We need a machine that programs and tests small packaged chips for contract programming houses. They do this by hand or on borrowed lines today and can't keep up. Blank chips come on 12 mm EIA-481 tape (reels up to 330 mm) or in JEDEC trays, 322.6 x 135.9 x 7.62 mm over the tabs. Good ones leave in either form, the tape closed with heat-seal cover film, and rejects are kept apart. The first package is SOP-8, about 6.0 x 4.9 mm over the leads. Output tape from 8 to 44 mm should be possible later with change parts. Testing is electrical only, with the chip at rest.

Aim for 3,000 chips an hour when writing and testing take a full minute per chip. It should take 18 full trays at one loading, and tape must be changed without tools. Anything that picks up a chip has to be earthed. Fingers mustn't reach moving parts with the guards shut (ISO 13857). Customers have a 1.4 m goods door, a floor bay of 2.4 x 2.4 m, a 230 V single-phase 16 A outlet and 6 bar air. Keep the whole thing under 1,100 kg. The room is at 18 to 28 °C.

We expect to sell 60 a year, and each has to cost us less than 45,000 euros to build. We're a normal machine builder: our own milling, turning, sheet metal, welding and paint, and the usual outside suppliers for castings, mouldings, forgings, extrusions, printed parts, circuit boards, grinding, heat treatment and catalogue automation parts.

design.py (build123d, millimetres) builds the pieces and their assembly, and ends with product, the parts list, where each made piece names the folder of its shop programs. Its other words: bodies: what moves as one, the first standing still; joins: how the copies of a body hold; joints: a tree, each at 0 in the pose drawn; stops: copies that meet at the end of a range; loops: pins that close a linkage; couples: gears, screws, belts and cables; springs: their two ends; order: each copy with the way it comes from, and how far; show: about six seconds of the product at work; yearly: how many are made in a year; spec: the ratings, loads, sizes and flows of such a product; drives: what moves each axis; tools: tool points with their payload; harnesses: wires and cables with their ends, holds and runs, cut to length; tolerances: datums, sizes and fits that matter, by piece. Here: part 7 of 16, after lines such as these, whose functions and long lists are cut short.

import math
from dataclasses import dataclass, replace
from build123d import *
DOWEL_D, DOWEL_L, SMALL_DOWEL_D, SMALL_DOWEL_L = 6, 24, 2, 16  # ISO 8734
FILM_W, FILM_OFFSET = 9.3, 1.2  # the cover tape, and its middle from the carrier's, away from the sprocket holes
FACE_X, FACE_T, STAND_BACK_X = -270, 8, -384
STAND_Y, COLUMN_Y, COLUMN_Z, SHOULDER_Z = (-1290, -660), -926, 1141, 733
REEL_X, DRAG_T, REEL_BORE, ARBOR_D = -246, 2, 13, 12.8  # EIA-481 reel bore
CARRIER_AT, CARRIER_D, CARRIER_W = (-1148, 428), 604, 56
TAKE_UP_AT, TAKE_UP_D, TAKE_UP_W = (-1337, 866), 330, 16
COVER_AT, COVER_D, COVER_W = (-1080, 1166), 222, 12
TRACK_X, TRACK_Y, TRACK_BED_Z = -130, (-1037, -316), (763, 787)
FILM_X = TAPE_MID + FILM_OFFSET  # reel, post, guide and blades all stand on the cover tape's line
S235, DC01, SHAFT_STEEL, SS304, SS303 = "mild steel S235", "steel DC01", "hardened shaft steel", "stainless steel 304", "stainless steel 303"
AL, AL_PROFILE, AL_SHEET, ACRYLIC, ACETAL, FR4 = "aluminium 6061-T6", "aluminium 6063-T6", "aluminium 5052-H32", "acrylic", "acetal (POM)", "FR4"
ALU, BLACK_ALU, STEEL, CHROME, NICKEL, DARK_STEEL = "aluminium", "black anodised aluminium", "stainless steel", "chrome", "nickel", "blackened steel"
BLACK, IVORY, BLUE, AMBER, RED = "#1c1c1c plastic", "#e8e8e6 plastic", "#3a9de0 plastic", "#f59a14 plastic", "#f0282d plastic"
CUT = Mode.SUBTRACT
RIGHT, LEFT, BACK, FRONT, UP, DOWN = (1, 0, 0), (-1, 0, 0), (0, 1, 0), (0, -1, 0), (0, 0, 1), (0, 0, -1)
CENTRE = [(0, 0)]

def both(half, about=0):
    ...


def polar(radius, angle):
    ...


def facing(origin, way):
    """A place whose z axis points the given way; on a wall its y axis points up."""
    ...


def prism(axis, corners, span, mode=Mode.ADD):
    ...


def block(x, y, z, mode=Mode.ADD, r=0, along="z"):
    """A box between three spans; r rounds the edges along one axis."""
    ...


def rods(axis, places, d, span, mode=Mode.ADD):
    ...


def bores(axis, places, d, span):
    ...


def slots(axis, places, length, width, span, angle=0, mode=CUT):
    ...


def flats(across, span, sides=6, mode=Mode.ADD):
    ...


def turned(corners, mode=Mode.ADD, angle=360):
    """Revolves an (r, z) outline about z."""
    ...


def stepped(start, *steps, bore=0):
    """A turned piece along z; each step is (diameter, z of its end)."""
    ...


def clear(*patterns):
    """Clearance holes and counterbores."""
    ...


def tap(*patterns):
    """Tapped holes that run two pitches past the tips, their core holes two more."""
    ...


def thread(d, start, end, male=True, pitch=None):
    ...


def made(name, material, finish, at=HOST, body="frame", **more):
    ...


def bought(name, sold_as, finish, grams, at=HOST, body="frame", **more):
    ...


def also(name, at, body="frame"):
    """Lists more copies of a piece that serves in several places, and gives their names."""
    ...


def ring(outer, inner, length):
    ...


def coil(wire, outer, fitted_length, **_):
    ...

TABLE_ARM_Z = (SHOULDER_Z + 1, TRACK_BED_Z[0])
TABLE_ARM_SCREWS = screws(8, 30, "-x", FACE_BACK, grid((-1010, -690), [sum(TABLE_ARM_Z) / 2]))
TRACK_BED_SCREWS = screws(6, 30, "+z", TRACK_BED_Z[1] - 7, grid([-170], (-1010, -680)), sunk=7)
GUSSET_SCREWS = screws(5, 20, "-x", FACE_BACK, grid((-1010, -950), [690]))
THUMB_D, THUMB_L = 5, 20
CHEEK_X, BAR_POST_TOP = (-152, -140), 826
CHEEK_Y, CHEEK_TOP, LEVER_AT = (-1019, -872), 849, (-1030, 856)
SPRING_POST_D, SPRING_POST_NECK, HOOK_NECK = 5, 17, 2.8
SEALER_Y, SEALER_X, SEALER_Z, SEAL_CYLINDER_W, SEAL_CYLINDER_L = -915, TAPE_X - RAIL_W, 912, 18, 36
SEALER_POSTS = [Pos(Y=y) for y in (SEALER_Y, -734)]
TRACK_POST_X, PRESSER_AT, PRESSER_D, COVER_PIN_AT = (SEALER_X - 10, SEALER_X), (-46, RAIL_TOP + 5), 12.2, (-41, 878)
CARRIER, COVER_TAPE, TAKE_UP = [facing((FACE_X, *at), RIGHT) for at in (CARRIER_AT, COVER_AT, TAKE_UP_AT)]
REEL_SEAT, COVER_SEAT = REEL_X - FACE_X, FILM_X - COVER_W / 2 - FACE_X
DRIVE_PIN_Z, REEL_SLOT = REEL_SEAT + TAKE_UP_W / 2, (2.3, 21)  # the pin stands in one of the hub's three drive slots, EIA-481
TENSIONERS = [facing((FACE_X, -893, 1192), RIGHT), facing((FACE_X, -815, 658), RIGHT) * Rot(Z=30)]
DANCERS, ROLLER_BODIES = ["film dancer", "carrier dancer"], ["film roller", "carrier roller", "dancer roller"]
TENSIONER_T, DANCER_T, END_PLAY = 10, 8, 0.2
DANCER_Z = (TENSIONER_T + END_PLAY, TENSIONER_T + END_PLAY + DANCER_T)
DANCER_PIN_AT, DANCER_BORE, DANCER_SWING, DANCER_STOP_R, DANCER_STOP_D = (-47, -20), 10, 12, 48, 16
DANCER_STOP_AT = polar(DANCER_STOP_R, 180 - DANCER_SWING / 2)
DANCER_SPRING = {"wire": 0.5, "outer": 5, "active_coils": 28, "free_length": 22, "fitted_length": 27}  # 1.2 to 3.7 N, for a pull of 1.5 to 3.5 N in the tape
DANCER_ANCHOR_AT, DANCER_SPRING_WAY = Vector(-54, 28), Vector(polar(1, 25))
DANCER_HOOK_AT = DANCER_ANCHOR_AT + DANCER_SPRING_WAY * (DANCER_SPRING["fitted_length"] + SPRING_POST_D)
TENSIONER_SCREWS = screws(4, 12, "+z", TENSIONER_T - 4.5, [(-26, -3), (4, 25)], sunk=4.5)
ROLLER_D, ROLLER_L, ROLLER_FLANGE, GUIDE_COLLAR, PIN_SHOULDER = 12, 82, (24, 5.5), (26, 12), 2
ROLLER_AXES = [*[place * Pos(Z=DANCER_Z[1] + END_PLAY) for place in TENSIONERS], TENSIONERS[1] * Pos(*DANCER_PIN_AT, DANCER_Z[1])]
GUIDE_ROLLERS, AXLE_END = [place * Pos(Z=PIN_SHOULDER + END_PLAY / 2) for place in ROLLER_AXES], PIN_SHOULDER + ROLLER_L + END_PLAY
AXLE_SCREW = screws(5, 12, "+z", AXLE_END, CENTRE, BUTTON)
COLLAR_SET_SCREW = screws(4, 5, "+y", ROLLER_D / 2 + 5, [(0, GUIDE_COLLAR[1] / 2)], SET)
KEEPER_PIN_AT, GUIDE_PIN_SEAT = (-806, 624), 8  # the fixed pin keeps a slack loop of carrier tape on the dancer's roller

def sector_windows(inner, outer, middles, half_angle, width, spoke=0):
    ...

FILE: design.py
@bought("Carrier reel", "24 inch reel of empty carrier tape, level wound", BLUE, 3200, CARRIER * Pos(Z=REEL_SEAT), "carrier reel")
def make_carrier_reel():
    with BuildPart() as p:
        stepped(0, (CARRIER_D, CARRIER_W), bore=REEL_BORE)
        sector_windows(50, 140, (118, 169, 298, 349), 20.5, CARRIER_W)
    return p.part


@bought("Take-up reel", "reel 330 for 12 mm tape", BLUE, 260, TAKE_UP * Pos(Z=REEL_SEAT), "take-up")
def make_take_up_reel():
    with BuildPart() as p:
        stepped(0, (TAKE_UP_D, TAKE_UP_W), bore=REEL_BORE)
        sector_windows(48, 140, (-7, 173), 44.5, TAKE_UP_W, spoke=27)
        with BuildSketch(), PolarLocations(REEL_SLOT[1] / 4, 3, 90):
            Rectangle(REEL_SLOT[1] / 2, REEL_SLOT[0])
        extrude(amount=TAKE_UP_W, mode=CUT)
    return p.part


@bought("Cover tape reel", "reel of heat-seal cover tape, 222 across", BLUE, 330, COVER_TAPE * Pos(Z=COVER_SEAT), "cover reel")
def make_cover_tape_reel():
    with BuildPart() as p:
        stepped(0, (COVER_D, COVER_W), bore=REEL_BORE)
        for angle in range(75, 360, 90):
            slots("z", [polar(71, angle)], 60, 14, (0, COVER_W), angle)
            bores("z", [polar(32, angle + 45)], 6, (COVER_W - 3, COVER_W))
    return p.part


DRAG_WASHERS, DRAG_SQUEEZED = [CARRIER * Pos(Z=REEL_SEAT + CARRIER_W), COVER_TAPE * Pos(Z=COVER_SEAT + COVER_W)], Pos(Z=DRAG_T - 0.4)
CARRIER_COLLAR, COVER_COLLAR = DRAG_WASHERS[0] * DRAG_SQUEEZED, DRAG_WASHERS[1] * DRAG_SQUEEZED * Rot(Z=-90)
TAKE_UP_COLLAR = TAKE_UP * Pos(Z=REEL_SEAT + TAKE_UP_W) * Rot(Z=-90)
THUMB_SCREW_Z = 68.5


@made("Carrier collar", AL, ALU, CARRIER_COLLAR)
def make_carrier_collar():
    with BuildPart() as p:
        turned([(REEL_BORE / 2, 0), (30, 0), (30, 44.5), (50, 44.5, 1), (50, 89.5, 1), (REEL_BORE / 2, 89.5)])
        bores("y", [(0, THUMB_SCREW_Z)], 8, (-25, 0))
        bores("y", [(0, THUMB_SCREW_Z)], 9, (-50, -25))
    return p.part


@made("Drag washer", "felt", "grey felt", DRAG_WASHERS)
def make_drag_washer():  # the collar squeezes it, and it keeps the tape taut
    return ring(36, REEL_BORE, DRAG_T)


@bought("Star knob", "star knob 38 with screw M8 x 55", CHROME, 60, CARRIER_COLLAR * facing((0, -ARBOR_D / 2, THUMB_SCREW_Z), FRONT), threads=[thread(8, 0, 50)])
def make_star_knob():
    with BuildPart() as p:
        stepped(0, (8, 50), (15, 64), (38, 77))
        bores("z", [polar(22, a) for a in range(0, 360, 60)], 12, (64, 77))
    return p.part


@made("Take-up collar", AL, ALU, TAKE_UP_COLLAR, "take-up")
def make_take_up_collar():
    with BuildPart() as p:
        flats(46, (0, 30), 8)
        bores("z", CENTRE, REEL_BORE, (0, 30))
        bores("y", [(0, 15)], THUMB_D, (0, 25))
    return p.part


@made("Cover collar", AL, ALU, COVER_COLLAR)
def make_cover_collar():
    with BuildPart() as p:
        turned([(REEL_BORE / 2, 0), (19, 0), (19, 26, 2), (11, 26), (11, 34), (REEL_BORE / 2, 34)])
        bores("y", [(0, 15)], THUMB_D, (0, 25))
    return p.part


@bought("Thumb screw", "knurled thumb screw M5 x 20, DIN 464", STEEL, 17, [collar * facing((0, ARBOR_D / 2, 15), BACK) for collar in (TAKE_UP_COLLAR, COVER_COLLAR)], ["take-up", "frame"], threads=[thread(THUMB_D, 0, THUMB_L)])
def make_thumb_screw():
    with BuildPart() as p:
        stepped(0, (THUMB_D, THUMB_L), (10, THUMB_L + 7.5), (20, THUMB_L + 11.5))
    return p.part


@made("Tensioner block", AL, ALU, TENSIONERS)
def make_tensioner_block():
    """It carries the dancer's pivot, its stop pin and, on a boss, the post of its spring."""
    anchor = [tuple(DANCER_ANCHOR_AT)[:2]]
    with BuildPart() as p:
        prism("z", [(-62, -8, 6), (13, -14, 10), (13, 34, 4), (-62, 36, 7)], (0, TENSIONER_T))
        rods("z", anchor, 12, (0, DANCER_Z[1]))
        bores("z", anchor, SPRING_POST_D, (0, DANCER_Z[1]))
        bores("z", CENTRE, GUIDE_PIN_SEAT, (0, TENSIONER_T))
        bores("z", [DANCER_STOP_AT], DOWEL_D + 0.05, (0, TENSIONER_T))
        clear(TENSIONER_SCREWS)
    return p.part


DANCER_STOPS = also("Dowel pin", [place * Pos(*DANCER_STOP_AT, DANCER_Z[1] - DOWEL_L) for place in TENSIONERS])


@made("Dancer arm", AL, CHROME, TENSIONERS, DANCERS)
def make_dancer_arm():
    """A bell crank. The tape lifts its pin against the spring; the stop pin's play in its eye is its swing, 11 at the pin for a step of 8."""
    with BuildPart() as p:
        prism("z", [(19, -9, 11), (-23, 53, 6), (-35, 43, 6), (-17, 12, 6), (-60, 12, 11), (-60, -10, 12), (-54, -33, 9)], DANCER_Z)
        bores("z", CENTRE, DANCER_BORE, DANCER_Z)
        bores("z", [DANCER_PIN_AT], GUIDE_PIN_SEAT, DANCER_Z)
        bores("z", [(-DANCER_STOP_R, 0)], DANCER_STOP_D, DANCER_Z)
        bores("z", [tuple(DANCER_HOOK_AT)[:2]], SPRING_POST_D, DANCER_Z)
        bores("z", [tuple(TENSIONER_SCREWS.seats[0].position)[:2]], 12, DANCER_Z)  # the key's way to the block's screw
    return p.part


def roller_axle(*seat):
    """A shoulder on z = 0 and the journal of a guide roller; the steps of its seat lie below."""
    stepped(*seat, (13, PIN_SHOULDER), (GUIDE_PIN_SEAT - 0.08, AXLE_END))
    tap(AXLE_SCREW)


@made("Cover tape post", SS303, CHROME, ROLLER_AXES[:2])
def make_cover_tape_post():
    """The dancer's pivot, and the axle of the roller before it."""
    with BuildPart() as p:
        roller_axle(-DANCER_Z[1] - END_PLAY, (GUIDE_PIN_SEAT + 0.03, -DANCER_T - 2 * END_PLAY), (DANCER_BORE - 0.06, 0))
        chamfer(p.edges().sort_by(Axis.Z)[0], 0.5)
    return p.part


@made("Guide roller", AL, CHROME, GUIDE_ROLLERS, ROLLER_BODIES)
def make_guide_roller():
    """Its flange stands in line with the track's fixed edge."""
    with BuildPart() as p:
        stepped(0, ROLLER_FLANGE, (ROLLER_D - 0.1, ROLLER_L), bore=GUIDE_PIN_SEAT)
    return p.part


@made("Guide collar", AL, CHROME, [*[place * Pos(Z=ROLLER_L - GUIDE_COLLAR[1]) for place in GUIDE_ROLLERS], facing((CHEEK_X[1] + END_PLAY / 2, *LEVER_AT), RIGHT)], [*ROLLER_BODIES, "pinch lever"])
def make_guide_collar():
    """A roller's outer flange, which is slid to suit the tape. The fourth holds the lever shaft in its cheek."""
    d, length = GUIDE_COLLAR
    with BuildPart() as p:
        turned([(ROLLER_D / 2, 0), (d / 2, 0, 1), (d / 2, length, 1), (ROLLER_D / 2, length)])
        bores("y", [(0, length / 2)], COLLAR_SET_SCREW.d, (0, d / 2))
    return p.part


@made("Dancer spring", "spring steel", STEEL, [place * Pos(Z=DANCER_Z[0] + SPRING_POST_NECK) * facing(DANCER_ANCHOR_AT + DANCER_SPRING_WAY * (SPRING_POST_D / 2), DANCER_SPRING_WAY) for place in TENSIONERS])
def make_dancer_spring():
    return coil(**DANCER_SPRING)


@made("Cover tape guide", SS303, CHROME, SEALER_POSTS[1] * facing((SEALER_X, *COVER_PIN_AT), RIGHT))
def make_cover_tape_guide():
    """The film wraps its groove, 0.1 wider than the film, just above the presser. It is slid in its seat until both seams are even."""
    near, far = both(FILM_W / 2 + 0.05, FILM_X - SEALER_X)
    with BuildPart() as p:
        stepped(-10, (GUIDE_PIN_SEAT - 0.03, 2), (9, near), (6, far), (9, far + 8))
        chamfer(p.edges().sort_by(Axis.Z)[0], 0.5)
    return p.part


@made("Cover tape presser", SS303, CHROME, SEALER_POSTS[1] * facing((SEALER_X, *PRESSER_AT), RIGHT))
def make_cover_tape_presser():
    """Its drum reaches down between the rails, 0.1 over the carrier, and lays the film on each pocket as it leaves the pocket cover."""
    near, far = both(FILM_W / 2, FILM_X - SEALER_X)
    with BuildPart() as p:
        stepped(-10, (GUIDE_PIN_SEAT - 0.03, 2), (9, near), (PRESSER_D, far))
        chamfer(p.edges().sort_by(Axis.Z)[0], 0.5)
    return p.part


@made("Tape guide pin", SS303, CHROME, [*[place * Pos(*DANCER_PIN_AT, DANCER_Z[1]) for place in TENSIONERS], facing((FACE_X, *KEEPER_PIN_AT), RIGHT)], [*DANCERS, "frame"])
def make_tape_guide_pin():
    with BuildPart() as p:
        roller_axle(-DANCER_T, (GUIDE_PIN_SEAT + 0.03, 0))
        chamfer(p.edges().sort_by(Axis.Z)[0], 0.5)
    return p.part


@made("Table arm", AL, ALU)
def make_table_arm():
    with BuildPart() as p:
        block((FACE_X, TRACK_X), (TRACK_Y[0], STAND_Y[1]), TABLE_ARM_Z, r=3)
        tap(TABLE_ARM_SCREWS, TRACK_BED_SCREWS)
    return p.part


@made("Table gusset", AL, ALU)
def make_table_gusset():
    front, top = TRACK_Y[0], TABLE_ARM_Z[0]
    with BuildPart() as p:
        prism("x", [(front, top), (front, 661, 3), (-912, 661, 3), (-912, 700, 5), (-854, 700, 3), (-854, top)], (FACE_X, FACE_X + 20))
        tap(GUSSET_SCREWS)
    return p.part
